Hand-over after the visit to a jobbing repair shop that rebuilds worn shafts and mill rolls.

They want a CNC lathe that turns the work slowly while two heads build it up by submerged arc welding. We expect to sell two a year, each built to order for one such shop. It is a mid-priced machine: it must not need tooling that only a series would pay for.

**Work**
- Up to 20 t and 3 to 9.5 m long, with its centre of gravity up to 40 mm off the axis.
- Build-up on diameters from 200 to 1,600 mm; ends to be gripped are 200 to 850 mm across.
- Whole rolls come preheated to 250 °C.
- Surface speed 300 to 700 mm/min on any of these diameters.
- Both heads must share any roll body 3 m long or more.
- Beads weave up to 40 mm wide, 50 times a minute. The arc must also sit up to 100 mm off top centre, either way.
- Work is loaded by crane from the front. One end, 450 to 1,000 mm across, must be held up while it is being gripped.

**Already there, to be connected**
- Two 1,000 A welding sources, a flux pressure tank with hoses, and a control cabinet on 480 V three-phase, fused at 32 A.
- 4 mm wire on 30 kg reels for a 50 mm hub.

**Place**
- Floor space 17 by 4.2 m, with 6.2 m of height under the crane. The concrete slab may be drilled for anchors.
- The machine may weigh 32 t without work.
- Flux dust, hot slag and radiant heat are constant. Their present machine lost its bearings to welding current; that must not happen again.
- An emergency stop is needed at every place from which the machine is worked.

The designer's answer:

**What 20 tonnes, 250 °C and 2,000 amperes ask for**

Half the heaviest roll is 98 kN on each end. With its centre of gravity 40 mm off the axis it needs 196 kN × 0.04 m = 7.8 kN m to turn. At 300 mm/min on 1,600 mm the spindle makes 0.06 rpm; at 700 mm/min on 200 mm it makes 1.1 rpm. A 9.5 m roll heated by 230 K grows 9,500 × 12e-6 × 230 = 26 mm. Two arcs return 2,000 A through a turning spindle.

**Holding the work, and carrying the heads**

Driven rollers under the work would be the cheap way to turn it, but they would run on fresh bead and stepped diameters. I hold the work between two 1,800 mm faceplates with four independent jaws each.

For the heads, a boom on a floor carriage would stand where the crane loads. I put a beam behind and above the work, with a carriage for each head. A beam on two end columns would span 13.9 m. On five columns the longest span is 3.9 m. There the lower girder, 200 × 200 × 12, taken alone and simply supported under an estimated 750 kg carriage, sags 7,400 × 3,900³ / (48 × 206,000 × 5.0e7) = 0.9 mm. The long span would sag 45 times as much, more than the 30 mm of wire stick-out. So five columns.

The bed could be a deep, self-supporting box. The slab is there and mass is limited, so I use a low one: soles 20 thick on levelled pads, webs, and ways whose tops lie 160 above the floor. Ties and diagonal braces hold the two sides square.

**Spindle bearings that no welding current crosses**

Each spindle is 260 mm in diameter, in 42CrMo4, on two 260 × 400 taper roller bearings. The load acts about 100 ahead of the faceplate and the front bearing's pressure centre lies 278 behind it. With 354 between centres the front bearing takes 98 × (378 + 354) / 354 = 203 kN from the work, against a dynamic rating of 1,080 kN. The spindle bends at 37 kN m / 1.69e6 mm³ = 22 MPa.

The flange is bolted on with eight M20 screws. At about 150 kN each they keep the joint shut up to some 45 kN m; the load there is 98 × 0.228 = 22 kN m. Four 20 mm dowels carry the torque.

Welding the bearing barrel into the stock would distort its bore. I grind the barrel separately and set it in two welded rings with poured epoxy. At the front ring the pressure is 224,000 / (488 × 200) = 2.3 MPa on a 130 MPa resin. Warm resin creeps at far less than that, so its maker's limit for lasting load at the barrel's temperature is needed before release. The resin also insulates the barrel. The current goes instead through bare bolted faces to a copper ring behind the bull gear, and into six 400 A brushes.

**Turning it slowly**

A 5.5 kW braked servo with a 250:1 reducer drives a 28-tooth pinion and a 168-tooth gear, 1,500:1 in all. The reducer's 3,500 N m gives 21 kN m at the spindle before losses; I rate the axis at 12 kN m and 2 rpm. The teeth are module 6, the largest we hob. At 12 kN m the tooth force is 12,000 / 0.504 = 23.8 kN, and 23,800 / (79 × 6 × 0.35) = 143 MPa at the root.

**A tailstock that gives way to heat**

A tailstock clamped solid would have to resist the roll's growth. Mine rolls on four wheels and is held by a separate truck, with 35 mm of float between them. Two stacks of 26 disc springs push back. At full float each disc is pressed 43 / 26 = 1.65 mm, and the two stacks give about 20 kN.

The truck has a braked gear motor on a module 5 rack: 1,300 N m / 0.05 m = 26 kN. Two M20 screws at 200 N m also clamp it, with about 50 kN each. A front wheel carries about 50 kN. On its 250 mm diameter and 88 mm of tread the contact pressure is near 400 MPa, which unhardened C45 and S355 can bear at this creeping speed.

**The heads' axes**

- Travel: size 45 rails and a module 3 rack. 200 N m / 0.036 m = 5.6 kN, where accelerating 750 kg at 1 m/s² takes 0.75 kN.
- Cross slide: ±150 mm on a 20 × 5 screw. 1.27 N m gives 1.4 kN to move about 300 kg.
- Lift: 900 mm on a 32 × 5 screw. 11 N m gives 12 kN against some 2.3 kN of weight. A ball screw runs back under load, so this motor has a brake.
- Weave: ±25 mm on a 20 × 5 screw.

Feeder, rails, screws, motors, bearings and chains are bought. A laminate plate insulates each feeder from the ram. A ten-litre hopper on the ram feeds a cone round the contact tip, and the flux heap itself chokes the cone's mouth.

**Making two a year**

The frames are sawn bar and tube or laser-cut plate, welded. That needs no patterns or dies. The cutting table is 1,500 wide, so the 1,700 mm wide cross plates of both stocks and the faceplates come in halves; each faceplate has two crossed layers. Ways and rail seats are too long to mill, so they are ground after welding. Gears are hobbed.

**Cables, assembly and service**

Each carriage has its own chain in a tray above the beam, with two 240 mm² cables for its 1,000 A. The tailstock's chain is steel and runs under a sill, away from slag. Folded trays between the ways catch slag and flux.

The bed is levelled, welded and ground first; then come columns, wall and beam. Carriages run on from the beam's ends. The stocks follow, their spindle cartridges built on the bench and chocked in. Grease nipples sit outside the guards, and hatches open onto the brushes.

**Check against the brief**

- 20 t: met for spindle and bearings, and on paper, fatigue apart, for the jaws once their screw blocks are of a stronger steel: one jaw straight below carries 98 kN, and the four M24 screws of jaw and block hold 4 × 220 × 0.15 = 132 kN by friction, less whatever the clamping force uses. More than 132 - 98 = 34 kN of clamping would let that jaw slide and the roll drop. So two 20 mm dowels in each screw block fit the faceplate in every one of its five places. Their holes are piloted through the block itself, which therefore stays with its jaw. Under 98 kN of weight and as much again of clamping the dowels carry 196,000 / (2 × 314) = 312 MPa in shear, where hardened pins bear some 700. They press on the faceplate with 196,000 / (2 × 20 × 20) = 245 MPa, and it yields at about 345. The block itself spans the 300 between its dowels, with 34 of its 70 mm left beside the jaw screw's hole, and bends there at 196,000 × 300 / 4 / (34 × 70² / 6) = 529 MPa. The model's C45 yields at about 370 even when tempered, so no machine may leave before the blocks are made of tempered 42CrMo4, which yields at about 650. The weight's half of that stress, 265 MPa, comes and goes with every turn beside a threaded hole, so the block's fatigue life must be worked out too, and the block made deeper if it falls short. Before release one jaw must still be loaded to prove it.
- 3 to 9.5 m long: met, 2.5 to 11 m between faceplates. The saddle rest, jack and platform park on the bed, though. With all three there the truck has only 490 mm behind it in the 7 m position, and loading needs another 200 mm at each end to clear the jaws, so work over about 7 m means craning them off.
- 40 mm off centre: met, 12 kN m holds 61 mm.
- Diameters 200 to 1,600: met; the lift reaches work up to 1,830. Grip 200 to 850: met, 160 to 980.
- Preheat: met for length, 35 mm of float for 26. A roll chucked hot shrinks instead, so the truck must first press the springs in. Its ends shrink too, by up to 850 × 12e-6 × 230 = 2.3 mm, so the jaws must be retightened as it cools. The truck's grip on oiled ways and the temperature of bearings and resin are to be tested.
- Surface speed: met, 0.06 to 1.1 rpm asks 90 to 1,670 rpm of the servo.
- Sharing a 3 m body: met. The carriages' buffers touch with the torches 1,240 apart, so two equal halves need 2.5 m. Shorter bodies get one head.
- Weave: met, 50 mm at 60 a minute, where the servo peaks at π × 50 × 60 / 5 = 1,885 of its 3,000 rpm. Off centre: met, 150 mm.
- Loading from the front: met. Beam and wall stand behind the work, and both carriages can run clear of the slings, with their torches 0.17 and 12.3 m from the headstock's faceplate.
- Holding one end: met, the screw jack's vee carries 400 to 1,180 mm. It has to stand about 0.8 m in from the tail end, so a 3 m roll puts some 130 kN on its 150. Work over 700 across rests on the vee's edges, not its flanks, and may be marked.
- Bearings free of current: to be tested, by measuring the resin's insulation before the pinion is meshed. Its teeth join the spindle to the frame, so the sources' return must be earthed nowhere else.
- Connections: met. The motors add up to 12.1 kW, about 15 A of the 32 before losses. The reel hub is 50 mm and the feeder takes 4 mm wire. The welding sources join at the connector box, the flux tank's hoses at the cable duct. But the reels hang 4.5 m up, out of reach from the platform, so a safe lift for changing them has to be settled with the buyer.
- Dust, slag and heat: to be tested. Rails, save the weave's, are taped and ways scraped, but the carriages' cable chains are plastic and lie above the arcs. If they soften, they must be of steel like the tailstock's. The ball screws lie bare, and must get bellows first.
- Floor: met, 15.4 m with the cables behind the headstock, by 3.7 m with the console. Height: met, about 5.5 m at the top of the lift, cable loop included.
- Mass: 27 t, an estimate, so met on paper.
- Emergency stops: met. The console, the tailstock and the last column have one each, but none is within reach from the platform or from halfway along the bed. So six more stand along the bed's front, 2.1 m apart, which leaves at most 1.05 m to the nearest. They end 712 above the floor, and a 1,600 mm roll at spindle height passes at 1,650 - 800 = 850. The platform's button stands beside it on a post of the frame, 1 m above the deck, and stays with the machine when the platform is craned off. It serves the platform only at the bed's end, so the instructions must forbid work from the platform anywhere else.
- Cost: not costed; bought parts and shop hours must be priced before we can call it mid-priced.

design.py (build123d, millimetres) builds the pieces and their assembly, and ends with product, the parts list, where each made piece names the folder of its shop programs. Its other words: bodies: what moves as one, the first standing still; joins: how the copies of a body hold; joints: a tree, each at 0 in the pose drawn; stops: copies that meet at the end of a range; couples: gears, screws, belts and cables; springs: their two ends; cables: drawn only; order: each copy with the way it comes from, and how far; show: about six seconds of the product at work; stands: false if it is held, hung or bolted down; mounted: what a wall, door or bench holds; carries: the load of its use; yearly: how many are made in a year; spec: the ratings, loads, sizes and flows of such a product; drives: what moves each axis; tools: tool points with their payload; tolerances: datums, sizes and fits that matter, by piece. Part 1 of 7:

FILE: design.py
"""Two-head CNC submerged arc welding lathe. x runs along the bed from the head faceplate, y from the spindle line to the wall."""
import math
from collections import defaultdict, namedtuple
from functools import cache

from build123d import *


# Sections are (wide, high) for flat bar and (wide, high, wall) for box tube; pipes are (outside, wall).
X, Y, Z = Vector(1, 0, 0), Vector(0, 1, 0), Vector(0, 0, 1)
SIDES = (-1, 1)
PITCH = {3: 0.5, 4: 0.7, 5: 0.8, 6: 1, 8: 1.25, 10: 1.5, 12: 1.75, 16: 2, 20: 2.5, 24: 3}  # ISO 261 coarse
CLEAR = {3: 3.2, 4: 4.5, 5: 5.5, 6: 6.6, 8: 9, 10: 11, 12: 13.5, 16: 17.5, 20: 22, 24: 26}  # ISO 273
SINK = {8: 17.92, 20: 40.32}  # ISO 10642 heads
NUTS = {8: (13, 6.8), 10: (16, 8.4), 12: (18, 10.8), 16: (24, 14.8), 24: (36, 21.5)}  # ISO 4032: flats, high
WASHERS = {10: (20, 10.5, 2), 12: (24, 13, 2.5), 16: (30, 17, 3), 20: (37, 21, 3)}  # ISO 7089: outside, bore, thick
NIPPLE, NIPPLE_BODY = (10, 1, 5.5, 11), 3  # DIN 71412 A: thread, pitch, thread's length, flats
NIPPLE_HEAD = [(0, 0), (3, 0), (2.45, 1.4), (2.45, 2.8), (3.25, 3.8), (3.25, 4.9), (1.6, 7.5), (0, 7.5)]
FITTING, GREASE_LINE = (8, 13, 18), 6  # thread's length, flats, high
Lug = namedtuple("Lug", "screw wide thick barrel long")
WELD_LUG, PIGTAIL_LUG, EARTH_LUG = Lug(12, 42, 7, 29, 92), Lug(10, 24, 4.5, 16.5, 55), Lug(6, 9, 1.5, 6, 27)  # DIN 46235 for 240, 70 and 10 mm2
WELD_D, REFILL_D, AIR_D = 28, 22, 16  # welding cable of 240 mm2, flux refill hose, air hose
RUBBER_GRIP, GROMMET_WALL = 0.6, 3
LEAD_IN = 1
FACING = 1  # what grinding takes off the two sides of rolled bar or plate
VENT_D = 9
BACKLASH, HOB_NOSE = 0.06, 0.2  # of the module

# Bed
AXIS_Z = 1650
GAUGE = 1500
BED_X0, BED_L, BED_COUNT = -1230, 4900, 3  # in lengths that the saw takes
PAD, PADS = (120, 500, 30), 5
SOLE, WEB, WAY = (500, 20), (100, 70), (180, 40)
SOLE_TOP = PAD[2] + SOLE[1]
BED_TOP = SOLE_TOP + WEB[1] + WAY[1]
BED_INSIDE, BED_OUTSIDE = (GAUGE - SOLE[0]) / 2, (GAUGE + SOLE[0]) / 2
ANCHOR, ANCHOR_OUT, ANCHOR_ASIDE = (24, 85), 190, 30  # thread, height above the floor
LEVELLER = 20  # a screw beside each anchor lifts the machine level, for its plate to be grouted
TIE, TIE_PITCH, TIES = (100, 50, 5), 1600, 10
BRACE, BRACE_ANGLE = (80, 50, 4), 50
Rack = namedtuple("Rack", "module teeth wide high screw screws screw_up")
BED_RACK, BED_RACK_X0, BED_RACKS = Rack(5, 190, 50, 50, 12, 25, 18), 3400, 3
BED_RACK_Y, RACK_COVER_T = 570, 3
BED_TRAY_T, BED_TRAY_L, BED_TRAYS, BED_TRAY_FOLD = 3, 2950, 4, [(-385, 55), (-330, 0), (330, 0), (385, 55)]
Chain = namedtuple("Chain", "wide high link radius")
CHAIN_WALL, CHAIN_LUG, GLIDE, GLIDE_L = 6, 40, (20, 10), 2200  # an upper run slides on the lower one, and then on two glide rails
TAIL_CHAIN, TAIL_CHAIN_X, TAIL_CHAIN_Y, TAIL_BEND_AT = Chain(70, 35, 60, 75), 8500, 1063, -2550  # under the sill, where no slag falls
GUTTER_T, GUTTER_L, GUTTER_X0, GUTTERS, GUTTER_FOLD = 3, 2300, 3800, 4, [(-42, 80), (-42, 0), (42, 0), (42, 80)]
GUTTER_PORT, GUTTER_PORT_X, GUTTER_FOOT, GUTTER_FOOT_L = (44, 160), 8630, (40, 20), 100

# Columns and wall
MIDDLE = 6270
COLUMN_XS = [MIDDLE + x for x in (-6950, -3900, 0, 3900, 6950)]
COLUMN, COLUMN_Y, COLUMN_TOP = (250, 250, 12), 1400, 3830
OUTRIGGER, OUTRIGGER_L, OUTRIGGER_PADS_AT, OUTRIGGER_ANCHORS_APART = (450, 40), 1300, (140, 1255), 340
COLUMN_FOOT, FOOT_Y, FOOT_BOLTS = (450, 900, 25), 1750, (350, 800)
COLUMN_Z = SOLE_TOP + COLUMN_FOOT[2]
COLUMN_GUSSET = [(0, 0), (520, 0), (520, 60), (60, 1400), (0, 1400)]
CAP_T, PLATE_T, HEAVY_T = 10, 20, 25
KNEE, KNEE_GAP = [(0, -380), (0, 530), (-160, 530), (-160, 0), (-370, 0), (-370, -40)], 140
BEAM_PLATE, BEAM_BOLTS = (250, 550), [(x, z) for x in (-38, 38) for z in (265, 500)]
GIRT, GIRT_L, GIRT_X0, GIRT_ZS = (60, 100, 4), 4260, -780, (1100, 2050)
WALL_T, WALL_L, WALL_X0, WALLS = 4, 2500, -500, 5
WALL_Y = COLUMN_Y - GIRT[0] - WALL_T
WALL_FOLD = [(0, 0), (0, -1160), (-160, -1320), (-160, -1360)]
HOOD_FOLD = [(0, 0), (0, 90), (-140, 600), (-90, 614)]
SILL, SILL_L, SILL_Y, SILL_Z = (200, 200, 6), 4730, 1112, 390
SILL_RETURN_L = 1100
SILL_POST, SILL_POST_Y = (100, 60, 5), 1142
APRON_L, APRON_FOLD = 2560, [(0, -70), (0, 20), (190, 190)]
SHELF_L, SHELF_X0, SHELF_Z, SHELF_FOLD = 1430, 10220, 2010, [(0, 0), (-300, 0), (-300, -60)]
SHELF_BRACKET, SHELF_BRACKETS_APART = [(0, 0), (-280, 0), (-280, -50), (-50, -730), (0, -730)], 740
SHELF_BRACKET_T, SHELF_TAB, SHELF_TAB_H, SHELF_TAB_OUT = 50, (40, 10), 25, 280
OUTLET_XS, OUTLET_ZS = (8510, 8780), (980, 1580)
OUTLET = [(16, 0), (55, 0), (55, 15), (32, 15), (32, 79), (31, 80), (16, 80)]
TRACK, TRACK_Y, TRACK_Z = (60, 4), 1300, 2830
TRACK_ARM = (50, 16)
PLUG_RIM, PLUG_SPIGOT = 3, 15  # of plugs and grommets in the ends of tubes
CURTAIN, CURTAIN_TOP, CURTAIN_XS, CURTAIN_WAVE = (430, 1660, 2), 2690, (12240, 12680, 13120), 45
EYELET_D, EYELET_DOWN, EYELETS_APART = 24, 35, 330
CURTAIN_TIE = (8, 2)
DUCT, DUCT_Z, DUCT_EARTH_Z = (250, 200, 6), 300, 1120
JUNCTION, JUNCTION_Z, JUNCTION_SCREWS = (220, 400, 160), 800, (160, 440)
DUCT_PORT_PITCH, UNION, UNION_L, UNION_OFF, UNION_ZS = 90, (30, 4), 80, -70, (540, 470, 400)

# Beam
BEAM_Y, BEAM_L, BEAM_COUNT = 1000, 4700, 3  # in lengths that the saw takes
BEAM_X0 = MIDDLE - BEAM_L * BEAM_COUNT / 2
LOWER_GIRDER, BEAM_Z = (200, 200, 12), 3280
UPPER_GIRDER, UPPER_Z = (200, 120, 10), 3610
BEAM_TOP = UPPER_Z + UPPER_GIRDER[1]
BEAM_SPACER = (120, 120, 8)
LOWER_SEAT, UPPER_SEAT = (20, 150), (20, 70)
RAIL_ZS, BEAM_RACK_Z = (3340, 3670), 3420
BEAM_RACK, SEATS = Rack(3, 368, 30, 30, 8, 16, 11), 4
SEAT_L = BEAM_RACK.teeth * math.pi * BEAM_RACK.module
SEAT_Y = BEAM_Y - LOWER_SEAT[0]
TRAY_T, TRAY_L, TRAYS, TRAY_Z, TRAY_END = 3, 2500, 6, 3910, (-155, -60, 155, 125)
TRAY_PORT, TRAY_PORTS_APART, TRAY_DIVIDER = (120, 300), 1000, (4, 100)
TRAY_FOLD = [(-150, 120), (-150, 0), (150, 0), (150, 120)]
TRAY_ARM, TRAY_ARM_PITCH, TRAY_ARMS = [(-40, 0), (70, 0), (70, 115), (140, 150), (140, 180), (-140, 180), (-140, 140)], 975, 15
STOP_PLATE, STOP_Z, STOP_BOLTS, BUFFER_AT = (320, 120), 3545, [(40, 0), (120, 0)], (-128, 0)
BUFFER, BUFFER_POST_L = (50, 50, 10, 20), 80  # across, long, stud, stud's length
SWITCH_CAM, SWITCH_CAM_L, SWITCH_GAP = (10, 40), 250, 3

# Profile rails, sizes 45 and 30
Rail = namedtuple("Rail", "wide high waist pitch screw head sink top gap block_w block_l steel_l holes thread deep")
RAIL_45 = Rail(45, 38, 33, 105, 12, 20, 17, 70, 9.5, 86, 139, 97, 60, 10, 17)
RAIL_30 = Rail(28, 26, 20.5, 80, 8, 14, 12, 45, 6, 60, 97, 70, 40, 8, 12)
RAIL_PLAY = 0.05
TAPE_LAP, TAPE_T = 3, 0.3  # steel tape shuts the screws' holes
STOP_SLEEVE, STOP_SLEEVE_L = (13, 2), 20

# Ball screws 20 x 5 and 32 x 5, with BK and BF supports 15 and 25
Screw = namedtuple("Screw", "d journal journal_l fine end end_l lock_d lock_l coupling_d coupling_l coupling_at motor_at")
Nut = namedtuple("Nut", "d long flange flange_t flats circle screw")
Support = namedtuple("Support", "wide high centre fixed_l float_l rings holes rows screw grip")
Housing = namedtuple("Housing", "wide high long reach holes")
Drive = namedtuple("Drive", "screw nut support housing")
LEAD = 5
SMALL = Drive(Screw(20, 15, 40, 1, 12, 20, 25, 11, 34, 44, 42, 98), Nut(36, 51, 58, 10, 44, 47, 6),
              Support(70, 48, 28, 27, 20, 26, 54, 15, 5, 41), Housing(70, 60, 50, 37, (52, 26)))
LARGE = Drive(Screw(32, 25, 62, 1.5, 20, 30, 40, 18, 55, 60, 68, 150), Nut(50, 52, 80, 12, 62, 65, 8),
              Support(106, 80, 48, 42, 30, 42, 85, 22, 10, 69), Housing(100, 75, 60, 37, (76, 30)))
NUT_PLAY = 0.2
HOUSING_THREAD_L = 15

# Servo motors and planetary gear motors, with absolute encoders
Motor = namedtuple("Motor", "flange flange_t holes screw pilot pilot_l gear_d gear_l body body_l shaft shaft_l key")
SLIDE_MOTOR = Motor(60, 7, 49.5, 5, 50, 3, 56, 12, 60, 100, 14, 30, None)
LIFT_MOTOR = Motor(90, 10, 71, 6, 70, 5, 85, 90, 80, 180, 20, 45, None)
TRAVEL_MOTOR = Motor(130, 12, 104, 10, 90, 35, 115, 130, 100, 190, 32, 92, (10, 3, 45))  # DIN 6885 key: wide, proud, long
TAIL_MOTOR = Motor(200, 16, 160, 12, 130, 25, 190, 320, 130, 300, 45, 137, (14, 3.5, 70))
PILOT_PLAY = 0.4
SOCKET, SOCKET_BACK = (24, 20), 35

# Spindles: depths are measured back from the faceplate's face
FACEPLATE_D, LAYER_T, RIM = 1800, 25, (25, 100)  # two crossed layers of halves, as the cutting table is 1500 wide
FACEPLATE_T = 2 * LAYER_T - FACING
SHROUD_BORE, SHROUD_T = 1000, 5  # a smooth back keeps hands from the ribs
SLOT_W, SLOT_R, SLOTS_APART = 36, (205, 770), 96  # the jaws grip 160 to 980 across
BLOCK_RS, BLOCK_BOLTS_APART, BLOCK_L = (415, 500, 585, 670, 755), 220, 350  # the screw blocks are bolted into the backing
BLOCK_DOWELS_APART, BLOCK_DOWEL_OUT = 300, 22  # their dowels stand out into the front layer, and the backing keeps them in
JAW_ANGLES = (45, 135, 225, 315)
FLANGE_D, FLANGE_T, FLANGE_CIRCLE, FLANGE_SCREW_ANGLE = 600, 80 - FACING, 520, 30  # a screw lies so far to each side of a jaw
FLANGE_BORE, FLANGE_NOTCH, NOSE_T, SPINDLE_MOUTH = 130, (175, 160), 20, (102, 20)  # the notches clear the jaws' nut bars: from radius, wide
SPINDLE_D, SPINDLE_BORE, CONE_GRIP = 260, 101, 0.06  # n6, for rings that turn under a standing load
SPINDLE_AT = FACEPLATE_T + FLANGE_T
SPIGOT_PLAY = 0.1
BEARING_D, BEARING_W, CUP_W, RACE_R = 400, 87, 65, (172, 190)  # ISO 355 taper roller bearing 32052 X
CONE_RIB_R, ROLLER_INSET = 155, 6
SLEEVE_D, SLEEVE_L, SPACER = 290, 67, (301, 20)
BARREL_D, BARREL_L, CUP_PLAY, CUP_PROUD = 488, 520, 0.05, 5  # the length is over the cups, which slide in H7 and stand out to centre the glands
BEARING_SEAT, BEARING_SEAT_L = (560, 30), 200
CHOCK_KEY, CHOCK_KEYS, BOND = (25, 10), 4, 0.05  # resin fills holes in seat and barrel: across, deep
SHIM_T = 1  # shims under the glands set the bearings: 0.4 to 1.5, chosen at fitting
BARREL_AT = SPINDLE_AT + SLEEVE_L
GLAND_T, GLAND_CIRCLE, GLAND_SCREWS, SEAL_D, SEAL_W = 40 - FACING, 440, 8, 330, 18  # DIN 3760 seal
LINE_HOLE, LINE_HOLE_AT = 25, (-340, 60)  # for the front bearing's grease line
STACK_END = BARREL_AT + BARREL_L + SLEEVE_L
END_CIRCLE, END_SCREWS, END_PLATE_T = 180, 8, 40 - FACING
JAW, JAW_W, JAW_BOLT_AT = [(0, 0), (230, 0), (230, 70), (95, 70), (80, 200), (0, 200)], 150, 125
SCREW_BLOCK, JAW_GAP, NUT_BAR = (70, 70), 60, (50, 30)
JAW_SCREW_D, JAW_SCREW_PITCH, JAW_SCREW_L, JAW_SCREW_NECK, JAW_SCREW_HEAD, JAW_SQUARE = 36, 3, 150, (30, 12), 35, 24
HEAD_TURN, TAIL_TURN = 57, 0

# Headstock
STOCK_W, STOCK_TOP = 1700, 2180
HEAD_BASE, HEAD_BASE_AT = (1040, STOCK_W, HEAVY_T), 180
HEAD_FLOOR = BED_TOP + HEAD_BASE[2]
HEAD_PLATES_AT = (200, 380, 680)
HEAD_BOLT_XS, FOOT_BOLT_XS = (-1100, -560), (0, 620)
HEAD_FOOT = (950, 190)
HEAD_GUSSET, HEAD_GUSSET_Y = [(0, 0), (960, 0), (960, 30), (430, 580), (0, 580)], 795
GUSSET_RIB, GUSSET_RIB_X, PEDESTAL_RIB_YS = (130, 30), 180, (250, 520)
PEDESTAL_RIB_L = 460  # the inner ribs end more than a hand's breadth below the rim
REAR_PLATE_W, REAR_SHOULDER, REAR_TOP = 1240, 1850, (500, 2050)
GEAR_MODULE, GEAR_TEETH, PINION_TEETH, GEAR_W = 6, 168, 28, 80 - FACING
PINION_Z = AXIS_Z - GEAR_MODULE * (GEAR_TEETH + PINION_TEETH) / 2
DRIVE_PLATE_D, GEAR_CIRCLE, KEEPER_T = 440, 370, 3
DOWEL, DOWEL_GRIP, DOWEL_THREAD = (20, 70), 0.015, (10, 18)  # m6, in a hole that is reamed through both pieces together
REDUCER, REDUCER_PILOT, REDUCER_CIRCLE, REDUCER_SHAFT, REDUCER_KEY = (280, 290), 200, 240, (80, 160), (22, 5, 100)
SPINDLE_MOTOR, SPINDLE_MOTOR_AT = (180, 520), 195
REDUCER_WINDOW = (-160, 560, 320)
REDUCER_BRACKET, BRACKET_BOLTS, BRACKET_SLOT = (440, 500), (340, 410), 32
ADJUSTER, ADJUSTERS_APART, ADJUSTER_GAP, JACK_BOLT_L = (50, 40, 40), 300, 20, 80
GROUND_RING, GROUND_SCREW_CIRCLE = (720, 460, 10), 500
BRUSH, BRUSH_CIRCLE, BRUSHES = (45, 50), 630, 6
HOLDER, HOLDER_BORE, HOLDER_GAP, HOLDER_SLOT = (60, 85), (45.4, 65), 15, (14, 35)
LIMITER, LIMITER_HOLE, NUT_ROOM = (18, 2.5), 18.5, 30  # steel sleeves carry the screws' force past the laminate
BRUSH_SPRING = (44, 3, 30, 55)  # outside, wire, fitted, free
BUS_RING, BUS_TAB, BUS_TERMINALS = (740, 540, 6), (200, 470), [(x, -435) for x in (-75, -25, 25, 75)]
BUS_SENSE = (0, -402)
BRUSH_PLATE, BRUSH_PILLARS, PILLAR_D = (1200, 780, 20), (1130, 200), 50
BRUSH_PLATE_AT = STACK_END + GEAR_W + GROUND_RING[2] + HOLDER_GAP + HOLDER[1] + BUS_RING[2]
INDEX_AT, INDEX_HOLE = (420, 0), 25
SWITCH, SWITCH_NUT = (18, 1, 90), (24, 4)  # thread, pitch, long
GUARD_T, GUARD_L, GUARD_FOLD = 3, 810, [(845, 0), (800, 0), (800, 1715), (200, 2015), (0, 2015)]
GUARD_SCREW_Y, GUARD_SCREW_PITCH = 828, 330
LEDGE, LEDGE_L, LEDGE_SCREWS = (60, PLATE_T), 300, 200
GUARD_PORT, GUARD_PORT_Y = (200, 60), 500  # open below, so that a guard lifts off its cables
HATCH, HATCH_AT, HATCH_LAP, HATCH_VENT, HATCH_VENTS = (400, 650), (280, 1440), 30, (250, 6), (40, 12)  # vents: pitch, count
GREASE_BLOCK, GREASE_PITCH = (190, 55), 60
GREASER, GREASER_HOLE_AT = [(102, 0), (127, 0), (127, 135), (92, 135), (92, 95), (102, 85)], 115

# Tailstock
TAIL_X, TAIL_TRAVEL = 7000, (-4500, 4000)
TAIL_TRIP, TAIL_OVERRUN = 10, 20  # past each end of travel: to the limit switch, and to the buffer
TAIL_CAM, TAIL_CAM_L, TAIL_SWITCH_AT = (20, 60), 100, (1150, -520)
TAIL_STOP, TAIL_STOP_H, TAIL_BUFFER_AT = (60, 50), 105, (-605, 130)
TAIL_PLATES_AT = (330, 680, 810)
TAIL_FLOOR, TAIL_REAR_TOP, TAIL_SHOULDER, TAIL_NOSE = 175, 2230, 840, 480
CHEEK_X, CHEEK_YS, CHEEK_END_T = (-460, 1330), (680, 800), 30
SLOT_PLAY = 0.4
TAIL_WINDOWS = [((900, 900), 1640), ((900, 480), 750)]
DRUM_D, DRUM = 1620, (6, 170)  # it ends 6 from the faceplate's shroud, which no finger passes
CAP_STRIP = (160, 12)
WHEEL_D, WHEEL_W, WHEEL_XS = 250, 90, (-300, 1170)
PIN_D, PIN_HEAD, BUSH_D, BUSH_L = 60, (80, 10), 75, 98
BUSH_GRIP, BUSH_PLAY, PIN_PLAY, GREASE_HOLE = 0.09, 0.25, 0.3, 4.5
PIN_PROUD = 1  # a pin's washer seats on the pin's end, and leaves cheeks and bush free
PIN_FLAT, PIN_KEEPER, PIN_KEEPER_L = 32, (10, 20), 60  # a bar under the flat on its head keeps the pin from turning
GIB, GIB_L, GIB_Y, GIB_PLAY, HOOK_PLAY = (100, 78), 120, 630, 0.15, 0.6  # the liners guide; the hooks only keep it down
GIB_BOLTS, GIB_SET_OVER, GIB_XS, GIB_LUG = 70, 4, (-100, 930), (140, 100)  # slots set the gibs' play, and the tailstock on the spindle line
LINER, LINER_SCREWS = (48, 10), 30
SCRAPER, SCRAPER_SCREWS, SCRAPER_SCREW_Z = (75, 4), 60, 210
TRUCK_Z = 170
FLOAT = 35  # room for a hot shaft to grow
TRUCK_X, TRUCK_NOSE_W, TRUCK_WAIST, TRUCK_LEG = (1040, 2120), 1330, 1520, 580
SHOE, SHOE_X, SHOE_L = (200, 200, 10), 1480, 630
TRUCK_GIB_XS, SKID, SKID_XS, SKID_SCREWS = (1110, 1600, 2020), (200, 120), (1580, 2000), 140  # the first gibs lie abreast of the pinion and hold it in mesh
SKID_WEAR = 1.5
CLAMP_AT, TRUCK_EARTH_AT = (1430, 815), (1150, 290)
TRUCK_BEAM, TRUCK_BEAM_X = (100, 150, 6), 1430
SCANNER, TRUCK_BOX, TRUCK_BOX_AT = (100, 90, 80), (80, 120, 40), (1250, -150)
TOW_ARM_X, TOW_ARM_L, TOW_ARM_FOLD, TOW_SCREWS, TOW_SCREW_Z = 1750, 120, [(0, 90), (0, 0), (255, 0)], 80, 250
ROD_D, ROD_THREAD_L, ROD_HEAD, ROD_SQUARE = 40, 30, (60, 25), 46
ROD_HOLE = 46  # the ways guide the float; its rods pass the truck freely, however it settles, wears or is clamped
DISC, DISCS = (80, 41, 3), 26  # DIN 2093 B 80
TAIL_PINION_TEETH, TAIL_MOTOR_X = 20, 1150
TRUCK_ASIDE = 12  # the truck is set down so far out of mesh
TAIL_BOX, TAIL_BOX_AT = (170, 230, 90), (620, 1630)
OILER, OILER_AT, SIGHT_TUBE = (300, 380, 90), (625, 600), 16
OILER_FITTINGS = [(-95, 30, 80), (-35, 40, 120), (45, 24, 170), (110, 48, 110)]  # filler, pump, gauge and level switch: x, across, high
TAIL_NIPPLES_AT = (755, 1280)
CONDUIT, CONDUIT_X, CONDUIT_Z, GROMMET_BORE = (40, 25, 2), 450, (1200, 1980), 11
CLIP_W, CLIP_T, CLIP_PITCH, CLIPS = 12, 12, 310, 3
STOP_BOX = (68, 68, 53)
LUG_T, LUG_OUT = 4, 20

# Carriages, as the right-hand one: x is measured from the torch, and the left-hand one is its mirror image
TORCH_XS, HANDS, RAISED = (1870, 4340), (-1, 1), (90, 0)
TRAVELS = ((-1700, 9200), (-2900, 8000))
CROSS_STROKE, LIFT_DOWN, LIFT_UP, WEAVE_STROKE = 150, 250, 650, 25
CARRIAGE_BACK = SEAT_Y - RAIL_45.top
GROUND_T = HEAVY_T - FACING  # plates that carry rail blocks are ground flat after welding
CARRIAGE_Y = CARRIAGE_BACK - GROUND_T
ARM, ARM_X, ARM_Z, ARM_Y0 = (300, 300, 10), 445, 3750, 100
ARM_FACE, DECK_Z, TOW_Z = ARM_X - ARM[0] / 2, ARM_Z + ARM[1] / 2, 4050
INNER_EDGE = -330
HORN_X, HORN_W, INNER_BUFFER_Z = -570, 60, 3800  # the buffers on the two horns meet before the hose arm reaches the other carriage
HORN = [(x, INNER_BUFFER_Z + side * HORN_W / 2) for x, side in ((INNER_EDGE, 1), (HORN_X, 1), (HORN_X, -1), (INNER_EDGE, -1))]
CARRIAGE = [(-130, 3230), (780, 3230), (780, DECK_Z), (240, DECK_Z), (200, TOW_Z), (INNER_EDGE, TOW_Z), *HORN, (INNER_EDGE, 3560)]
BLOCK_XS = (-60, 700)
TRAVEL_PINION_TEETH = 24
TRAVEL_Z = BEAM_RACK_Z + BEAM_RACK.high + BEAM_RACK.module * (TRAVEL_PINION_TEETH / 2 - 1)
END_SWITCH_AT = (700, STOP_Z)
RANGE_TAB, RANGE_TAB_AT = (60, 50), (-290, 3610)  # its switch sees the other carriage's tab
ARM_GUSSET, ARM_GUSSET_GAP = [(0, 0), (-785, 0), (-785, -50), (-40, -360), (0, -360)], 230
NOSE = [(290, 3520), (620, 3520), (740, 3590), (790, 3780), (790, DECK_Z), (290, DECK_Z), (290, 3786), (228, 3786), (228, 3714), (290, 3714)]
LAMP_XS, LAMP_Z, LAMP_D = (670, 450), 3650, 90
DECK = [(250, 90), (790, 90), (790, 400), (680, CARRIAGE_BACK), (250, CARRIAGE_BACK)]
CABINET_X, CABINET_Y, CABINET_W, CABINET_H, CABINET_LIP, COVER_T = 450, (100, 760), 396, 475, 45, 2
CABINET_SCREW_IN, ROOF_OUT, GASKET, GASKET_SQUEEZE = 30, 10, (30, 3), 1
DECK_GLANDS = [(618, y) for y in (200, 280, 380, 480, 560)]
WALL_GLANDS = [(x, 260) for x in (-50, 0, 50)] + [(x, 190) for x in (-100, -50, 0, 50, 100)]
DECK_EARTH_AT = (550, 230)
GLAND = (20, 1.5, 13)  # thread, pitch, bore
SERVO_DRIVE, SERVO_DRIVE_AT = (180, 240, 220), (370, 290)
FEED_CONTROL, FEED_CONTROL_AT = (180, 140, 160), (370, 560)
DRIVE_SOCKETS, FEED_SOCKETS = [(x, y) for y in (-60, 60) for x in (-60, -20, 20, 60)], [(-50, 0), (0, 0), (50, 0)]
BOARD_PLUGS, PLUG_H = {"drive": (-12, -36), "lamp": (-35, 36), "end": (-18, 36), "hopper": (3, 36), "lift": (22, 36), "range": (38, 36)}, 10
BOARD, BOARD_AT, BOARD_HOLES, STANDOFF_H = (110, 100, 1.6), (535, 380), (100, 90), 12
CROSS_PAD, CROSS_RAIL_L, CROSS_RAILS_APART, CROSS_BLOCKS_APART, CROSS_SCREW_L = (25, 40), 720, 180, 200, 660
SCREW_PAD_T = 5  # under a ball screw's supports
RAM_Y = 490
SADDLE_BACK = ARM_FACE - CROSS_PAD[0] - RAIL_30.top
SADDLE_X = SADDLE_BACK - GROUND_T
SADDLE = (-170, -260, 210, 260)
CROSS_NUT_AT, LIFT_NUT_AT = 175, 60
LIFT_PAD, LIFT_RAIL_L, LIFT_RAILS_APART, LIFT_BLOCKS_APART, LIFT_SCREW_L = (45, 30), 1440, 180, 340, 1080
LIFT_TRIP, LIFT_OVERRUN = 4, 10  # past each end of the stroke: to the limit switch, and to the buffer; the rails go on 11 further
LIFT_LUG, LIFT_LUG_AT, LIFT_BUFFER, LIFT_STOP = (50, 50), (175, -100), (50, 20, 10, 20), (60, 30)
LIFT_SWITCH_AT, LIFT_SWITCH_OUT, LIFT_CAM, LIFT_CAM_L = (135, -200), 50, (20, 40), 35
RAM, RAM_Z, RAM_L = (100, 250, 10), 2850, 1460
RAM_FACE = SADDLE_X - RAIL_30.top - LIFT_PAD[0]
RAM_X = RAM_FACE - RAM[0] / 2
RAM_TOP = [(-60, -135), (60, -135), (60, -58), (155, -58), (155, 58), (60, 58), (60, 135), (-60, 135)]
RAM_WINDOW, RAM_PORT_D, RAM_PORT_YS, RAM_PORT_UP = (60, 190), 50, (-65, 0, 65), 130
RAM_PORTS, GRIP_SQUEEZE = [*[(y, RAM_PORT_UP) for y in RAM_PORT_YS], (0, 330)], 3
RAM_CABLES = {"weld 1": (-77, WELD_D), "weld 2": (-46, WELD_D), "flux": (-18, REFILL_D), "hopper": (25, 7), "weave": (45, 11), "feed": (65, 10)}  # lane, diameter
RAM_FOOT = (-118, -135, 190, 135)
WEAVE_X, WEAVE_RAIL_L, WEAVE_SCREW_L, WEAVE_MOUNT = 60, 200, 160, (-45, -36, 45, 53)
WEAVE_Z = RAM_Z - PLATE_T
HEAD_TOP = WEAVE_Z - CROSS_PAD[0] - RAIL_30.top
HEAD_PLATE = [(-65, 30), (65, 30), (65, 280), (115, 350), (115, 625), (5, 625), (-65, 350)]
INSULATOR, FEEDER_Y, FEEDER_BOLTS = (130, 110, 15), 85, (90, 60)
INSULATING_BUSH = [(5.25, -19), (7.9, -19), (7.9, 0), (13, 0), (13, 5), (5.25, 5)]
BUSH_HOLE = 16.5
ROLL_Z, ROLL_D, WIRE_D = 2630, 50, 4
FEEDER_BOX, FEED_MOTOR, FEED_MOTOR_HOLES = (130, 120), (120, 260), 104
STRAIGHTENER_T, STRAIGHTENER_SCREWS, CONTACT_SCREWS = 12, [(-26, 62), (-26, 88)], [(x, z) for x in (-26, 26) for z in (-59, -101)]
CONTACT_BLOCK, CONTACT_BLOCK_DOWN, STRAIGHTENER = (70, 55, 60), 50, (76, 190)
BLOCK_SCREWS, BLOCK_SINK = [(x, -80) for x in (-26, 26)], (11, 7)
CLAMP_GAP, STUD, STUD_Y, SENSE_STUD = 2, (24, 15), 13, (8, 10)  # cable studs: across, long
TUBE_D, TUBE_BORE, TUBE_L = 35, 14, 585
TUBE_Z = ROLL_Z - CONTACT_BLOCK_DOWN - TUBE_L
TIP_L, TIP_D, TIP_NOSE, TIP_THREAD_L, TIP_BORE = 50, 25, 12, 22, 4.5
TIP_FUNNEL, STICK_OUT = 11, 30
TIP_SQUARE, TIP_SQUARE_L = 22, 42  # spanner flats, from the nose up
FLUX_CONE, FLUX_CONE_WALL, FLUX_MOUTH, FLUX_DEPTH = [(16, 0), (50, 70), (50, 95)], 3, (28, 2), 22  # the heap on the work rises to the mouth, and so meters the flux
FLUX_CONE_Z = TUBE_Z - TIP_L - STICK_OUT + FLUX_DEPTH
LID_SPIGOT, LID_COLLAR, FLUX_HOLE, FLUX_HOLE_Y = 18, 18, 21, -32
MICA_T, LID_SCREW_DEEP, BUSH_SEAT = 2, 5, 10.2
CERAMIC_BUSH = [(3.2, -2.5), (5, -2.5), (5, 0), (7, 0), (7, 3), (3.2, 3)]
HOPPER, HOPPER_L, HOPPER_Y, HOPPER_Z, FILLER_D = (200, 3), 270, 190, 3080, 130
HOPPER_CONE, HOPPER_CONE_T, HOPPER_CORNER, SPOUT, SPOUT_L = (30, 150), 2, 6, 40, 30
VENT_FILTER, LEVEL_SWITCH_UP, LEVEL_SWITCH_IN = (45, 120), 60, 40
VALVE, FLUX_SLOPE = (56, 56, 80), 50  # flux stops running at about 35 degrees
TROUGH_X, TROUGH_Z, TROUGH_L, TROUGH_FOLD = -220, 3690, 1100, [(-90, 80), (-90, 0), (90, 0), (90, 80)]
CHAIN_BAR, CHAIN_BAR_L = (40, 40), 530
CHAIN_BAR_Y, CHAIN_BAR_Z = RAM_Y + SADDLE[0] + CHAIN_BAR[1] / 2, ARM_Z + SADDLE[3] + CHAIN_BAR[0] / 2
CROSS_CHAIN, CROSS_BEND_AT = Chain(160, 70, 75, 180), -565
BEAM_CHAIN, BEAM_BENDS_AT, BEAM_CHAIN_LEVEL, ANCHOR_TO_PORT = Chain(130, 60, 160, 230), (-1940, -2690), -300, 230
CHAIN_YS, TOW_PLATE_W, TOW_Y0 = (1025, 1175), 400, 855
REEL_POST, REEL_POST_X, REEL_Y, REEL_Z = (40, 60), -150, 890, 4480
CONDUIT_D, CONDUIT_Z0 = 22, 4715
HOSE_ARM, HOSE_ARM_T, HOSE_EYE = [(-130, 4370), (-880, 4265), (-880, 4225), (-510, 4130), (-130, 4130)], 6, (-830, 4242)
HOSE_ARM_WINDOW = [(-175, 4338), (-770, 4255), (-770, 4223), (-507, 4155), (-175, 4155)]
HOSE_ARM_Y = REEL_Y + REEL_POST[1] / 2
REEL, REEL_HUB = (415, 100, 51), (50, 15, 30)  # across, wide, bore; sleeve, shoulder's width, axle

# Work: a forged shaft, as radius and x
WORK = [(430, 0), (430, 230), (300, 250), (300, 390), (230, 400), (230, 1700), (355, 1700), (355, 1900), (260, 1900), (260, 3280),
        (280, 3290), (280, 3480), (260, 3490), (260, TAIL_X)]

# Supports that stand on the ways
REST_X, REST_SHOE, REST_L = 9950, (200, 240, 8), 660
REST_TUBE, REST_RISER, REST_PAD_L, REST_W = (100, 100, 6), (70, 70, 40), 150, 1660
REST_POST, REST_POST_L, REST_POST_Y, REST_HEAD, REST_HEAD_L = (100, 150, 8), 490, -500, (150, 150, 16), 400
REST_GUSSET, REST_KEY = [(0, 0), (450, 0), (450, 30), (30, 420), (0, 420)], (200, 100)
JACK_X, JACK_BASE, JACK_COLUMN, JACK_COLUMN_L = 11180, (860, 1440, PLATE_T), (180, 8), 420
JACK, JACK_FLANGE, JACK_BOLTS, JACK_WORM = (240, 240, 340), 320, 280, (-75, 320)
JACK_SHAFT, JACK_KEY, JACK_RAM, JACK_STROKE = (30, 250), (8, 3, 50), 70, 420  # DIN 6885 key
JACK_VEE, VEE_ANGLE, JACK_NECK = (240, 100, 30), 140, 30  # wide, long, thick at the root: it carries work from 400 across
JACK_SILL, WAY_PLAY = (450, 40), 5
HANDWHEEL_D, HANDWHEEL_RIM, RIM_SWEEP, SPOKE_D, HUB = 800, (34, 3), 359.9, 25, (90, 60)
PLATFORM_X, PLATFORM_Y, PLATFORM_DECK, PLATFORM_TOP = (12325, 13075), (-275, 535), 1185, 1845
RUNNER, RUNNER_Y, PLATFORM_TUBE, PANEL_T = (100, 90, 5), (-780, 900), (50, 50, 3), 2
PANEL_HOLE, PANEL_HOLE_AT = 40, (660, 510)
STAIR_RUN, STAIR_RISE, STAIR_TOP, STAIR_W, STRINGER_W, TREADS = 560, 890, 1080, 500, 90, 3
STAIR_SILL, FLOOR_T, PLATFORM_KEY = (120, STAIR_TOP - STAIR_RISE - BED_TOP), 6, (70, 20)
TREAD_FOLD = [(-65, -35), (-65, 0), (65, 0), (65, -35)]
STAND_X, STAND_Y, STAND_H, STAND_FOOT_W = (-430, 70), (-1330, -1060), 1010, 70
CONSOLE = (400, 200, 270)
STOP_POST_L, FRONT_STOPS = 600, (2100, 6, 7250)  # pitch, count and middle of the posts along the bed's front


LOW = (Align.CENTER, Align.CENTER, Align.MIN)
HIGH = (Align.CENTER, Align.CENTER, Align.MAX)


def row(pitch, count, middle=0):
    return [middle + pitch * (k - (count - 1) / 2) for k in range(count)]


def corners(apart, centre=(0, 0)):
    dx, dy = apart if isinstance(apart, tuple) else (apart, apart)
    return [(x, y) for x in row(dx, 2, centre[0]) for y in row(dy, 2, centre[1])]


def polar(radius, angle):
    return radius * math.cos(math.radians(angle)), radius * math.sin(math.radians(angle))


def circle_of(d, count, start=None):
    """Evenly spaced points, half a step off the x axis unless an angle is given."""
    return [polar(d / 2, (180 / count if start is None else start) + 360 * k / count) for k in range(count)]


def level(z):
    return Plane.XY.offset(z)


def underside(z=0):
    return Plane((0, 0, z), X, -Z)


def flank(normal, offset):
    """An upright face; points on it are (across, z)."""
    return Plane(normal * offset, Z.cross(normal), normal)


def section(size):
    """Flat bar, or box tube with corners of two walls' radius."""
    with BuildSketch() as shape:
        if len(size) == 2:
            Rectangle(*size)
        else:
            wide, high, wall = size
            RectangleRounded(wide, high, 2 * wall)
            RectangleRounded(wide - 2 * wall, high - 2 * wall, wall, mode=Mode.SUBTRACT)
    return shape.sketch


def ring(outside, bore=0):
    with BuildSketch() as shape:
        Circle(outside / 2)
        if bore:
            Circle(bore / 2, mode=Mode.SUBTRACT)
    return shape.sketch


def pipe(size):
    return ring(size[0], size[0] - 2 * size[1])


def outline(points):
    area = sum(a[0] * b[1] - b[0] * a[1] for a, b in zip(points, [*points[1:], points[0]]))
    with BuildSketch() as shape:
        Polygon(*(points if area > 0 else points[::-1]), align=None)
    return shape.sketch


def panel(x0, y0, x1, y1):
    return outline([(x0, y0), (x1, y0), (x1, y1), (x0, y1)])


def both_sides(half):
    """An outline that is symmetric about the y axis."""
    return outline([*half, *[(-x, y) for x, y in half[::-1]]])


def turned(points):
    """A half section of (radius, z), to revolve about z."""
    return Plane.XZ * outline(points)


def bend_radius(thickness):
    return 1.5 * thickness


def beside(line, distance):
    """The corners of a line that runs parallel to this one, on its left."""
    points = [Vector(*p) for p in line]
    normals = [Z.cross(b - a).normalized() for a, b in zip(points, points[1:])]
    pairs = zip([normals[0], *normals], [*normals, normals[-1]])
    return [tuple(p + (a + b) * (distance / (1 + a.dot(b))))[:2] for p, (a, b) in zip(points, pairs)]


def folded(line, thickness, radius=None):
    """The section of a sheet folded along this middle line."""
    left, right = beside(line, thickness / 2), beside(line, -thickness / 2)
    sharp, radius = outline([*left, *right[::-1]]), radius or bend_radius(thickness)
    with BuildSketch() as shape:
        add(sharp)
        for k in range(1, len(line) - 1):
            a, b, c = (Vector(*p) for p in line[k - 1:k + 2])
            inner, outer = (left[k], right[k]) if (b - a).cross(c - b).Z > 0 else (right[k], left[k])
            fillet(shape.vertices().sort_by_distance((*inner, 0))[0], radius)
            fillet(shape.vertices().sort_by_distance((*outer, 0))[0], radius + thickness)
    return shape.sketch


def spur(module, teeth):
    """Involute teeth of 20 degrees, one of them on the x axis, with the root fillets that a hob leaves."""
    pitch_r, pressure, depth = module * teeth / 2, math.radians(20), 1.25 * module
    base_r, tip_r, thick = pitch_r * math.cos(pressure), pitch_r + module, (math.pi / 2 - BACKLASH) / teeth
    nose, leans = (HOB_NOSE * module, (0, 35, 52, 63, 70)) if teeth < 100 else (0, (0,))
    side_line = []
    for lean in leans:
        rolled, (down, aside) = (depth - nose) * math.tan(math.radians(lean)), polar(nose, lean)
        x, y = pitch_r - depth + nose - down, rolled + aside
        side_line.append((math.hypot(x, y), thick + ((depth - nose) * math.tan(pressure) + nose / math.cos(pressure) + rolled) / pitch_r - math.atan2(y, x)))
    form_r = side_line[-1][0]
    for radius in [form_r + (tip_r - form_r) * part for part in (0.25, 0.6, 1)]:
        angle = math.acos(base_r / radius)
        side_line.append((radius, thick + math.tan(pressure) - pressure - math.tan(angle) + angle))
    flanks = [[Vector(polar(r, 360 * k / teeth + side * math.degrees(half))) for r, half in side_line[::-side]] for k in range(teeth) for side in SIDES]
    lands = [Edge.make_line(this[-1], following[0]) for this, following in zip(flanks, [*flanks[1:], flanks[0]])]
    return Face(Wire([edge for points, land in zip(flanks, lands) for edge in (Edge.make_spline(points), land)]))


def rack_length(rack):
    return rack.teeth * math.pi * rack.module


def rack_screws(rack):
    return row(rack_length(rack) / rack.screws, rack.screws, rack_length(rack) / 2)


def rack_teeth(rack):
    """The side of a rack that begins and ends in the middle of a gap."""
    step, slope = math.pi * rack.module, math.tan(math.radians(20))
    half = step / 4 - BACKLASH * rack.module / 2
    tip, root, floor = half - rack.module * slope, half + 1.25 * rack.module * slope, rack.high - 2.25 * rack.module
    teeth = [((k + 0.5) * step + dx, y) for k in range(rack.teeth) for dx, y in ((-root, floor), (-tip, rack.high), (tip, rack.high), (root, floor))]
    return outline([(0, 0), (0, floor), *teeth, (rack_length(rack), floor), (rack_length(rack), 0)])


def rail_screws(rail, length, middle=0):
    return row(rail.pitch, int((length - 2 * rail.head) // rail.pitch) + 1, middle)


def rail_section(rail, play=0):
    wide, waist, high = rail.wide / 2 + play, rail.waist / 2 + play, rail.high
    return Plane.YZ * both_sides([(wide, 0), (wide, 0.45 * high), (waist, 0.58 * high), (waist, 0.68 * high), (wide, 0.8 * high), (wide, high + play)])


def holes(d, points=((0, 0),), face=Plane.XY, depth=None):
    """Holes in the part being built: right through, or to a depth below the face."""
    with Locations(*[face.location * Pos(*p) for p in points]):
        Hole(d / 2, depth)


def tapped(d, depth, points, face):
    """Blind threads, with the tap drill three pitches deeper."""
    holes(d, points, face, depth)
    holes(tap_drill(d), points, face, depth + 3 * PITCH[d])


def tap_drill(d):
    return round(d - PITCH[d], 1)


def countersunk(d, points, face, below=0):
    with Locations(*[face.location * Pos(*p) for p in points]):
        CounterSinkHole(CLEAR[d] / 2, SINK[d] / 2 + below, counter_sink_angle=90)


def window(size, centre=(0, 0), radius=40):
    with BuildSketch() as shape:
        with Locations(centre):
            RectangleRounded(*size, radius)
    return shape.sketch


def slots(screw, play, points):
    """Clearance holes that let their screws move so far each way along y."""
    with BuildSketch() as shape:
        with Locations(*points):
            SlotCenterToCenter(2 * play, CLEAR[screw], rotation=90)
    return shape.sketch


def hexagon(flats):
    with BuildSketch() as shape:
        RegularPolygon(flats / 2, 6, major_radius=False)
    return shape.sketch


def octagon(flats):
    with BuildSketch() as shape:
        RegularPolygon(flats / 2, 8, major_radius=False, rotation=22.5)
    return shape.sketch


def keyway(bore, key):
    """A DIN 6885 keyway on the +x side of a bore."""
    return panel(0, -key[0] / 2, bore / 2 + key[1] + 0.3, key[0] / 2)


# ---- Bed

PAD_STATIONS = row(BED_L / PADS, PADS, BED_L / 2)
BED_RACK_SCREWS = [BED_RACK_X0 + k * rack_length(BED_RACK) + x for k in range(BED_RACKS) for x in rack_screws(BED_RACK)]


def make_floor_pad():
    with BuildPart() as pad:
        Box(*PAD, align=LOW)
        holes(CLEAR[ANCHOR[0]], [(-ANCHOR_ASIDE, ANCHOR_OUT)])
    return pad.part


def make_floor_anchor():
    with BuildPart() as stud:
        extrude(ring(ANCHOR[0]), ANCHOR[1])
        chamfer(stud.edges().group_by(Axis.Z)[-1], 2 * LEAD_IN)
    return stud.part


def sole(number=None):
    """The rear soles, numbered from the headstock, are tapped for the rack."""
    with BuildPart() as bar:
        extrude(section(SOLE), BED_L)
        holes(CLEAR[ANCHOR[0]], [(-ANCHOR_OUT, z - ANCHOR_ASIDE) for z in PAD_STATIONS], flank(Y, 0))
        holes(LEVELLER, [(-ANCHOR_OUT, z + ANCHOR_ASIDE) for z in PAD_STATIONS], flank(Y, 0))
        if number is not None:
            stations = [x - BED_X0 - number * BED_L for x in BED_RACK_SCREWS]
            holes(BED_RACK.screw, [(GAUGE / 2 - BED_RACK_Y + BED_RACK.screw_up, z) for z in stations if 0 < z < BED_L], flank(Y, 0))
    return bar.part


def make_front_sole():
    return sole()


def make_left_rear_sole():
    return sole(0)


def make_middle_rear_sole():
    return sole(1)


def make_right_rear_sole():
    return sole(2)


def cut_length(size, length):
    with BuildPart() as bar:
        extrude(section(size), length)
    return bar.part


def cut_plate(points, thickness):
    with BuildPart() as plate:
        extrude(outline(points), thickness)
    return plate.part


def tube_cap(size):
    with BuildPart() as cap:
        extrude(window(size[:2], radius=2 * size[2]), CAP_T)
        holes(VENT_D)
    return cap.part


def folded_length(line, thickness, length):
    with BuildPart() as sheet:
        extrude(folded(line, thickness), length)
    return sheet.part


def make_bed_web():
    return cut_length(WEB, BED_L)


def bed_way(bolt_xs=()):  # welded end to end, levelled on the pads, then ground in line on top and edges, as the mill is too short for a bed
    with BuildPart() as bar:
        extrude(section(WAY), BED_L)
        if bolt_xs:
            holes(24, [(0, x - BED_X0) for x in bolt_xs], flank(Y, 0))
    return bar.part


def make_bed_way():
    return bed_way()


def make_head_way():
    return bed_way(HEAD_BOLT_XS + FOOT_BOLT_XS)


def make_bed_tray():  # catches slag and loose flux, which is sieved and goes back into the pressure tank
    return folded_length(BED_TRAY_FOLD, BED_TRAY_T, BED_TRAY_L)


def make_bed_tie():
    return cut_length(TIE, 2 * BED_INSIDE)


BRACE_L = 2 * BED_INSIDE / math.cos(math.radians(BRACE_ANGLE))


def make_bed_brace():
    with BuildPart() as brace:
        extrude(section(BRACE), BRACE_L, both=True)
        for end in SIDES:
            split(bisect_by=Plane((0, 0, end * BRACE_L / 2), z_dir=Z.rotate(Axis.Y, BRACE_ANGLE) * -end))
    return brace.part


def toothed_rack(rack):
    with BuildPart() as bar:
        extrude(rack_teeth(rack), rack.wide)
        holes(CLEAR[rack.screw], [(x, rack.screw_up) for x in rack_screws(rack)])
    return bar.part


def make_bed_rack():
    return toothed_rack(BED_RACK)


def make_rack_cover():
    with BuildPart() as cover:
        extrude(panel(0, 0, rack_length(BED_RACK), BED_RACK.high), RACK_COVER_T)
        holes(CLEAR[BED_RACK.screw], [(x, BED_RACK.screw_up) for x in rack_screws(BED_RACK)])
    return cover.part


def make_tail_stop_block():
    with BuildPart() as block:
        extrude(section(TAIL_STOP), TAIL_STOP_H)
        tapped(BUFFER[2], BUFFER[3] + 3, [(0, TAIL_BUFFER_AT[1] - SOLE_TOP)], flank(X, TAIL_STOP[0] / 2))
    return block.part


def make_tail_cam():
    return cut_length(TAIL_CAM, TAIL_CAM_L)


def chain_screws(chain, x=0):
    return [(x, y) for y in row(chain.wide - CHAIN_LUG / 2, 2)]


def ported_length(line, thickness, length, port, port_at, chain, anchor_at):
    """A length of trough with holes for a chain's fixed end, and a port through which the cables rise to it."""
    with BuildPart() as sheet:
        extrude(folded(line, thickness), length)
        extrude(Plane.XZ * window(port, port_at, 15), thickness, both=True, mode=Mode.SUBTRACT)
        holes(CLEAR[8], [(port_at[0] + y, along) for along, y in chain_screws(chain, anchor_at)], Plane.XZ)
    return sheet.part


def make_chain_gutter():
    return folded_length(GUTTER_FOLD, GUTTER_T, GUTTER_L)


PORT_GUTTER = (TAIL_CHAIN_X - GUTTER_X0) // GUTTER_L


def make_port_gutter():
    start = GUTTER_X0 + PORT_GUTTER * GUTTER_L
    return ported_length(GUTTER_FOLD, GUTTER_T, GUTTER_L, GUTTER_PORT, (0, GUTTER_PORT_X - start), TAIL_CHAIN, TAIL_CHAIN_X - start)


def make_gutter_grommet():
    return window_grommet(GUTTER_PORT, 15, GUTTER_T)


def make_gutter_foot():
    return cut_length(GUTTER_FOOT, GUTTER_FOOT_L)


def make_glide_rail():
    return cut_length(GLIDE, GLIDE_L)


OUTRIGGER_PAD_T = SOLE_TOP - OUTRIGGER[1]
OUTRIGGER_ANCHORS = [(x, y) for y in OUTRIGGER_PADS_AT for x in row(OUTRIGGER_ANCHORS_APART, 2)]
OUTRIGGER_LEVELLERS = [(x, y) for y in OUTRIGGER_PADS_AT for x in row(OUTRIGGER_ANCHORS_APART - 4 * ANCHOR_ASIDE, 2)]


def make_outrigger_pad():
    with BuildPart() as pad:
        Box(OUTRIGGER[0], PAD[0], OUTRIGGER_PAD_T, align=LOW)
        holes(CLEAR[ANCHOR[0]], [(x, 0) for x in row(OUTRIGGER_ANCHORS_APART, 2)])
    return pad.part

def make_outrigger():
    with BuildPart() as bar:
        extrude(section(OUTRIGGER), OUTRIGGER_L)
        holes(24, corners(FOOT_BOLTS, (0, FOOT_Y - BED_OUTSIDE)), flank(Y, 0))
        holes(CLEAR[ANCHOR[0]], OUTRIGGER_ANCHORS, flank(Y, 0))
        holes(LEVELLER, OUTRIGGER_LEVELLERS, flank(Y, 0))
    return bar.part


# ---- Columns and wall

def make_column_foot():
    with BuildPart() as foot:
        extrude(window(COLUMN_FOOT[:2], radius=20), COLUMN_FOOT[2])
        holes(CLEAR[24], corners(FOOT_BOLTS))
    return foot.part


def make_column():
    return cut_length(COLUMN, COLUMN_TOP - COLUMN_Z)


def make_column_cap():
    return tube_cap(COLUMN)


def make_column_gusset():
    return cut_plate(COLUMN_GUSSET, PLATE_T)


def make_knee():
    return cut_plate(KNEE, PLATE_T)


def beam_joint_plate(hole):
    with BuildPart() as plate:
        extrude(panel(-BEAM_PLATE[0] / 2, 0, BEAM_PLATE[0] / 2, BEAM_PLATE[1]), PLATE_T)
        holes(hole, BEAM_BOLTS)
    return plate.part


def make_knee_plate():
    return beam_joint_plate(20)


def make_girt():
    return cut_length(GIRT, GIRT_L)


def make_wall_panel():
    return folded_length(WALL_FOLD, WALL_T, WALL_L)


OUTLET_PANEL = int((OUTLET_XS[0] - WALL_X0) // WALL_L)


def make_outlet_panel():  # the shop's gas and air lines come to these holes from behind
    with BuildPart() as sheet:
        extrude(folded(WALL_FOLD, WALL_T), WALL_L)
        holes(2 * OUTLET[0][0], [(z - GIRT_ZS[1], x - WALL_X0 - OUTLET_PANEL * WALL_L) for x in OUTLET_XS for z in OUTLET_ZS], Plane.YZ)
    return sheet.part


def make_wall_hood():
    return folded_length(HOOD_FOLD, WALL_T, WALL_L)


def make_sill():
    return cut_length(SILL, SILL_L)


def make_sill_return():
    return cut_length(SILL, SILL_RETURN_L)


def make_sill_cap():
    return tube_cap(SILL)


def make_sill_post():
    return cut_length(SILL_POST, SILL_Z - SILL[1] / 2 - SOLE_TOP)


def make_apron():
    return folded_length(APRON_FOLD, WALL_T, APRON_L)


def make_shelf():
    return folded_length(SHELF_FOLD, WALL_T, SHELF_L)


def make_shelf_bracket():
    return cut_plate(SHELF_BRACKET, CAP_T)


SHELF_STRAP = (2 * SHELF_BRACKET_T, CAP_T)


def make_shelf_strap():
    return cut_length(SHELF_STRAP, -SHELF_BRACKET[-1][1])


def make_shelf_tab():
    return cut_length(SHELF_TAB, SHELF_TAB_H)


def make_wall_outlet():
    with BuildPart() as outlet:
        revolve(turned(OUTLET), Axis.Z)
    return outlet.part


def make_curtain_track():
    with BuildPart() as track:
        extrude(pipe(TRACK), BEAM_L)
    return track.part


def make_track_plug():
    with BuildPart() as plug:
        Cylinder(TRACK[0] / 2, PLUG_RIM, align=LOW)
        chamfer(plug.edges().group_by(Axis.Z)[-1], LEAD_IN)
        Cylinder((TRACK[0] + RUBBER_GRIP) / 2 - TRACK[1], PLUG_SPIGOT, align=HIGH)
        chamfer(plug.edges().group_by(Axis.Z)[0], LEAD_IN)
    return plug.part


def make_track_arm():
    return cut_length(TRACK_ARM, COLUMN_Y - TRACK_Y - TRACK[0] / 2)


def make_curtain():
    wide, high, thick = CURTAIN
    waves = [(-wide / 2, -0.6), (-EYELETS_APART / 2, 0), (-wide / 5, -1), (0, -0.2), (wide / 5, -1), (EYELETS_APART / 2, 0), (wide / 2, -0.6)]
    with BuildPart() as curtain:
        with BuildSketch():
            with BuildLine():
                front = Spline(*[(x, y * CURTAIN_WAVE - thick / 2) for x, y in waves])
                back = Spline(*[(x, y * CURTAIN_WAVE + thick / 2) for x, y in waves])
                Line(front @ 0, back @ 0)
                Line(front @ 1, back @ 1)
            make_face()
        extrude(amount=high, dir=-Z)
        holes(EYELET_D, [(x, -EYELET_DOWN) for x in row(EYELETS_APART, 2)], Plane.XZ)
    return curtain.part


TIE_DROP = TRACK_Z - CURTAIN_TOP + EYELET_DOWN - EYELET_D / 2


def make_curtain_tie():
    wide, thick = CURTAIN_TIE
    big, small = TRACK[0] / 2, wide / 2
    drop = TIE_DROP - small + 0.7
    lean = -math.degrees(math.asin((big - small) / drop))
    with BuildPart() as tie:
        with BuildSketch():
            for grow, mode in ((thick, Mode.ADD), (0, Mode.SUBTRACT)):
                low = polar(small + grow, lean)
                Circle(big + grow, mode=mode)
                add(both_sides([(low[0], low[1] - drop), polar(big + grow, lean)]), mode=mode)
                with Locations((0, -drop)):
                    Circle(small + grow, mode=mode)
        extrude(amount=wide / 2, both=True)
    return tie.part


DUCT_PORTS = [(x, z) for z in row(-DUCT_PORT_PITCH, 4, JUNCTION_Z) for x in RAM_PORT_YS]


def make_cable_duct():
    with BuildPart() as duct:
        extrude(section(DUCT), COLUMN_TOP - DUCT_Z)
        back = flank(Y, DUCT[1] / 2)
        holes(6, [*corners(JUNCTION_SCREWS, (0, JUNCTION_Z - DUCT_Z)), (0, DUCT_EARTH_Z - DUCT_Z)], back, DUCT[2])
        holes(RAM_PORT_D, [(x, z - DUCT_Z) for x, z in DUCT_PORTS], back, DUCT[2])
        holes(UNION[0], [(-UNION_OFF, z - DUCT_Z) for z in UNION_ZS], flank(-X, DUCT[0] / 2), DUCT[2])
    return duct.part


def make_hose_union():  # for the hoses from the shop's air line and from the flux pressure tank
    with BuildPart() as union:
        extrude(pipe(UNION), UNION_L)
    return union.part


def make_connector_box():
    with BuildPart() as box:
        extrude(window(JUNCTION[:2], radius=10), JUNCTION[2])
        extrude(window((JUNCTION[0], JUNCTION_SCREWS[1] + LUG_OUT), radius=10), LUG_T)
        holes(CLEAR[6], corners(JUNCTION_SCREWS))
        with Locations(level(JUNCTION[2])):
            with GridLocations(JUNCTION[0] / 3.2, JUNCTION[1] / 5.5, 3, 5):  # sockets for supply, motors, bus, stop circuit, wire feeds and welding current
                Cylinder(SOCKET[0], SOCKET[1], align=LOW)
                Cylinder(SOCKET[0] - LUG_T, SOCKET[1], align=LOW, mode=Mode.SUBTRACT)
    return box.part


def cable_lug(size):
    with BuildPart() as lug:
        with BuildSketch():
            Circle(size.wide / 2)
            Rectangle(size.long / 2, size.wide, align=(Align.MIN, Align.CENTER))
        extrude(amount=size.thick)
        extrude(Plane((size.long, 0, (size.barrel + size.thick) / 2), Y, -X) * ring(size.barrel), 0.6 * size.long)
        holes(size.screw + 0.5)
    return lug.part


def make_earth_lug():
    return cable_lug(EARTH_LUG)


def make_welding_lug():
    return cable_lug(WELD_LUG)


def make_pigtail_lug():
    return cable_lug(PIGTAIL_LUG)


def make_sense_lug():
    return cable_lug(EARTH_LUG)


def window_grommet(size, radius, deep):
    """Lines a window in sheet, with its flange on z = 0."""
    with BuildPart() as grommet:
        for grow, amount in ((2 * GROMMET_WALL, PLUG_RIM), (RUBBER_GRIP / 2, -deep)):
            extrude(window([side + 2 * grow for side in size], radius=radius + grow), amount)
        extrude(window([side - 2 * GROMMET_WALL for side in size], radius=radius - GROMMET_WALL), deep + PLUG_RIM, both=True, mode=Mode.SUBTRACT)
    return grommet.part


# ---- Beam: the seats are set to a laser line and welded end to end, then ground in one plane and tapped, as they are too long to mill
# Of each pair of rails the first is set to a straightedge, and the second is tightened behind the running blocks.

def make_lower_girder():
    return cut_length(LOWER_GIRDER, BEAM_L)


def make_upper_girder():
    return cut_length(UPPER_GIRDER, BEAM_L)


def make_beam_spacer():
    return cut_length(BEAM_SPACER, UPPER_Z - BEAM_Z - LOWER_GIRDER[1])


def make_beam_plate():
    return beam_joint_plate(CLEAR[20])


STOP_Y = CARRIAGE_BACK - GROUND_T / 2 - BUFFER_AT[0]


def make_beam_end():
    with BuildPart() as plate:
        extrude(panel(0, 0, LOWER_GIRDER[0], BEAM_TOP - BEAM_Z), PLATE_T)
        holes(16, [(STOP_Y + y - BEAM_Y, STOP_Z - BEAM_Z) for y, _ in STOP_BOLTS])
    return plate.part


LOWER_SEAT_Z = BEAM_Z + LOWER_GIRDER[1] / 2


def make_lower_seat():
    with BuildPart() as seat:
        extrude(section(LOWER_SEAT), SEAT_L)
        holes(RAIL_45.screw, [(RAIL_ZS[0] - LOWER_SEAT_Z, z) for z in rail_screws(RAIL_45, SEAT_L, SEAT_L / 2)], flank(X, 0))
        holes(BEAM_RACK.screw, [(BEAM_RACK_Z + BEAM_RACK.screw_up - LOWER_SEAT_Z, z) for z in rack_screws(BEAM_RACK)], flank(X, 0))
    return seat.part
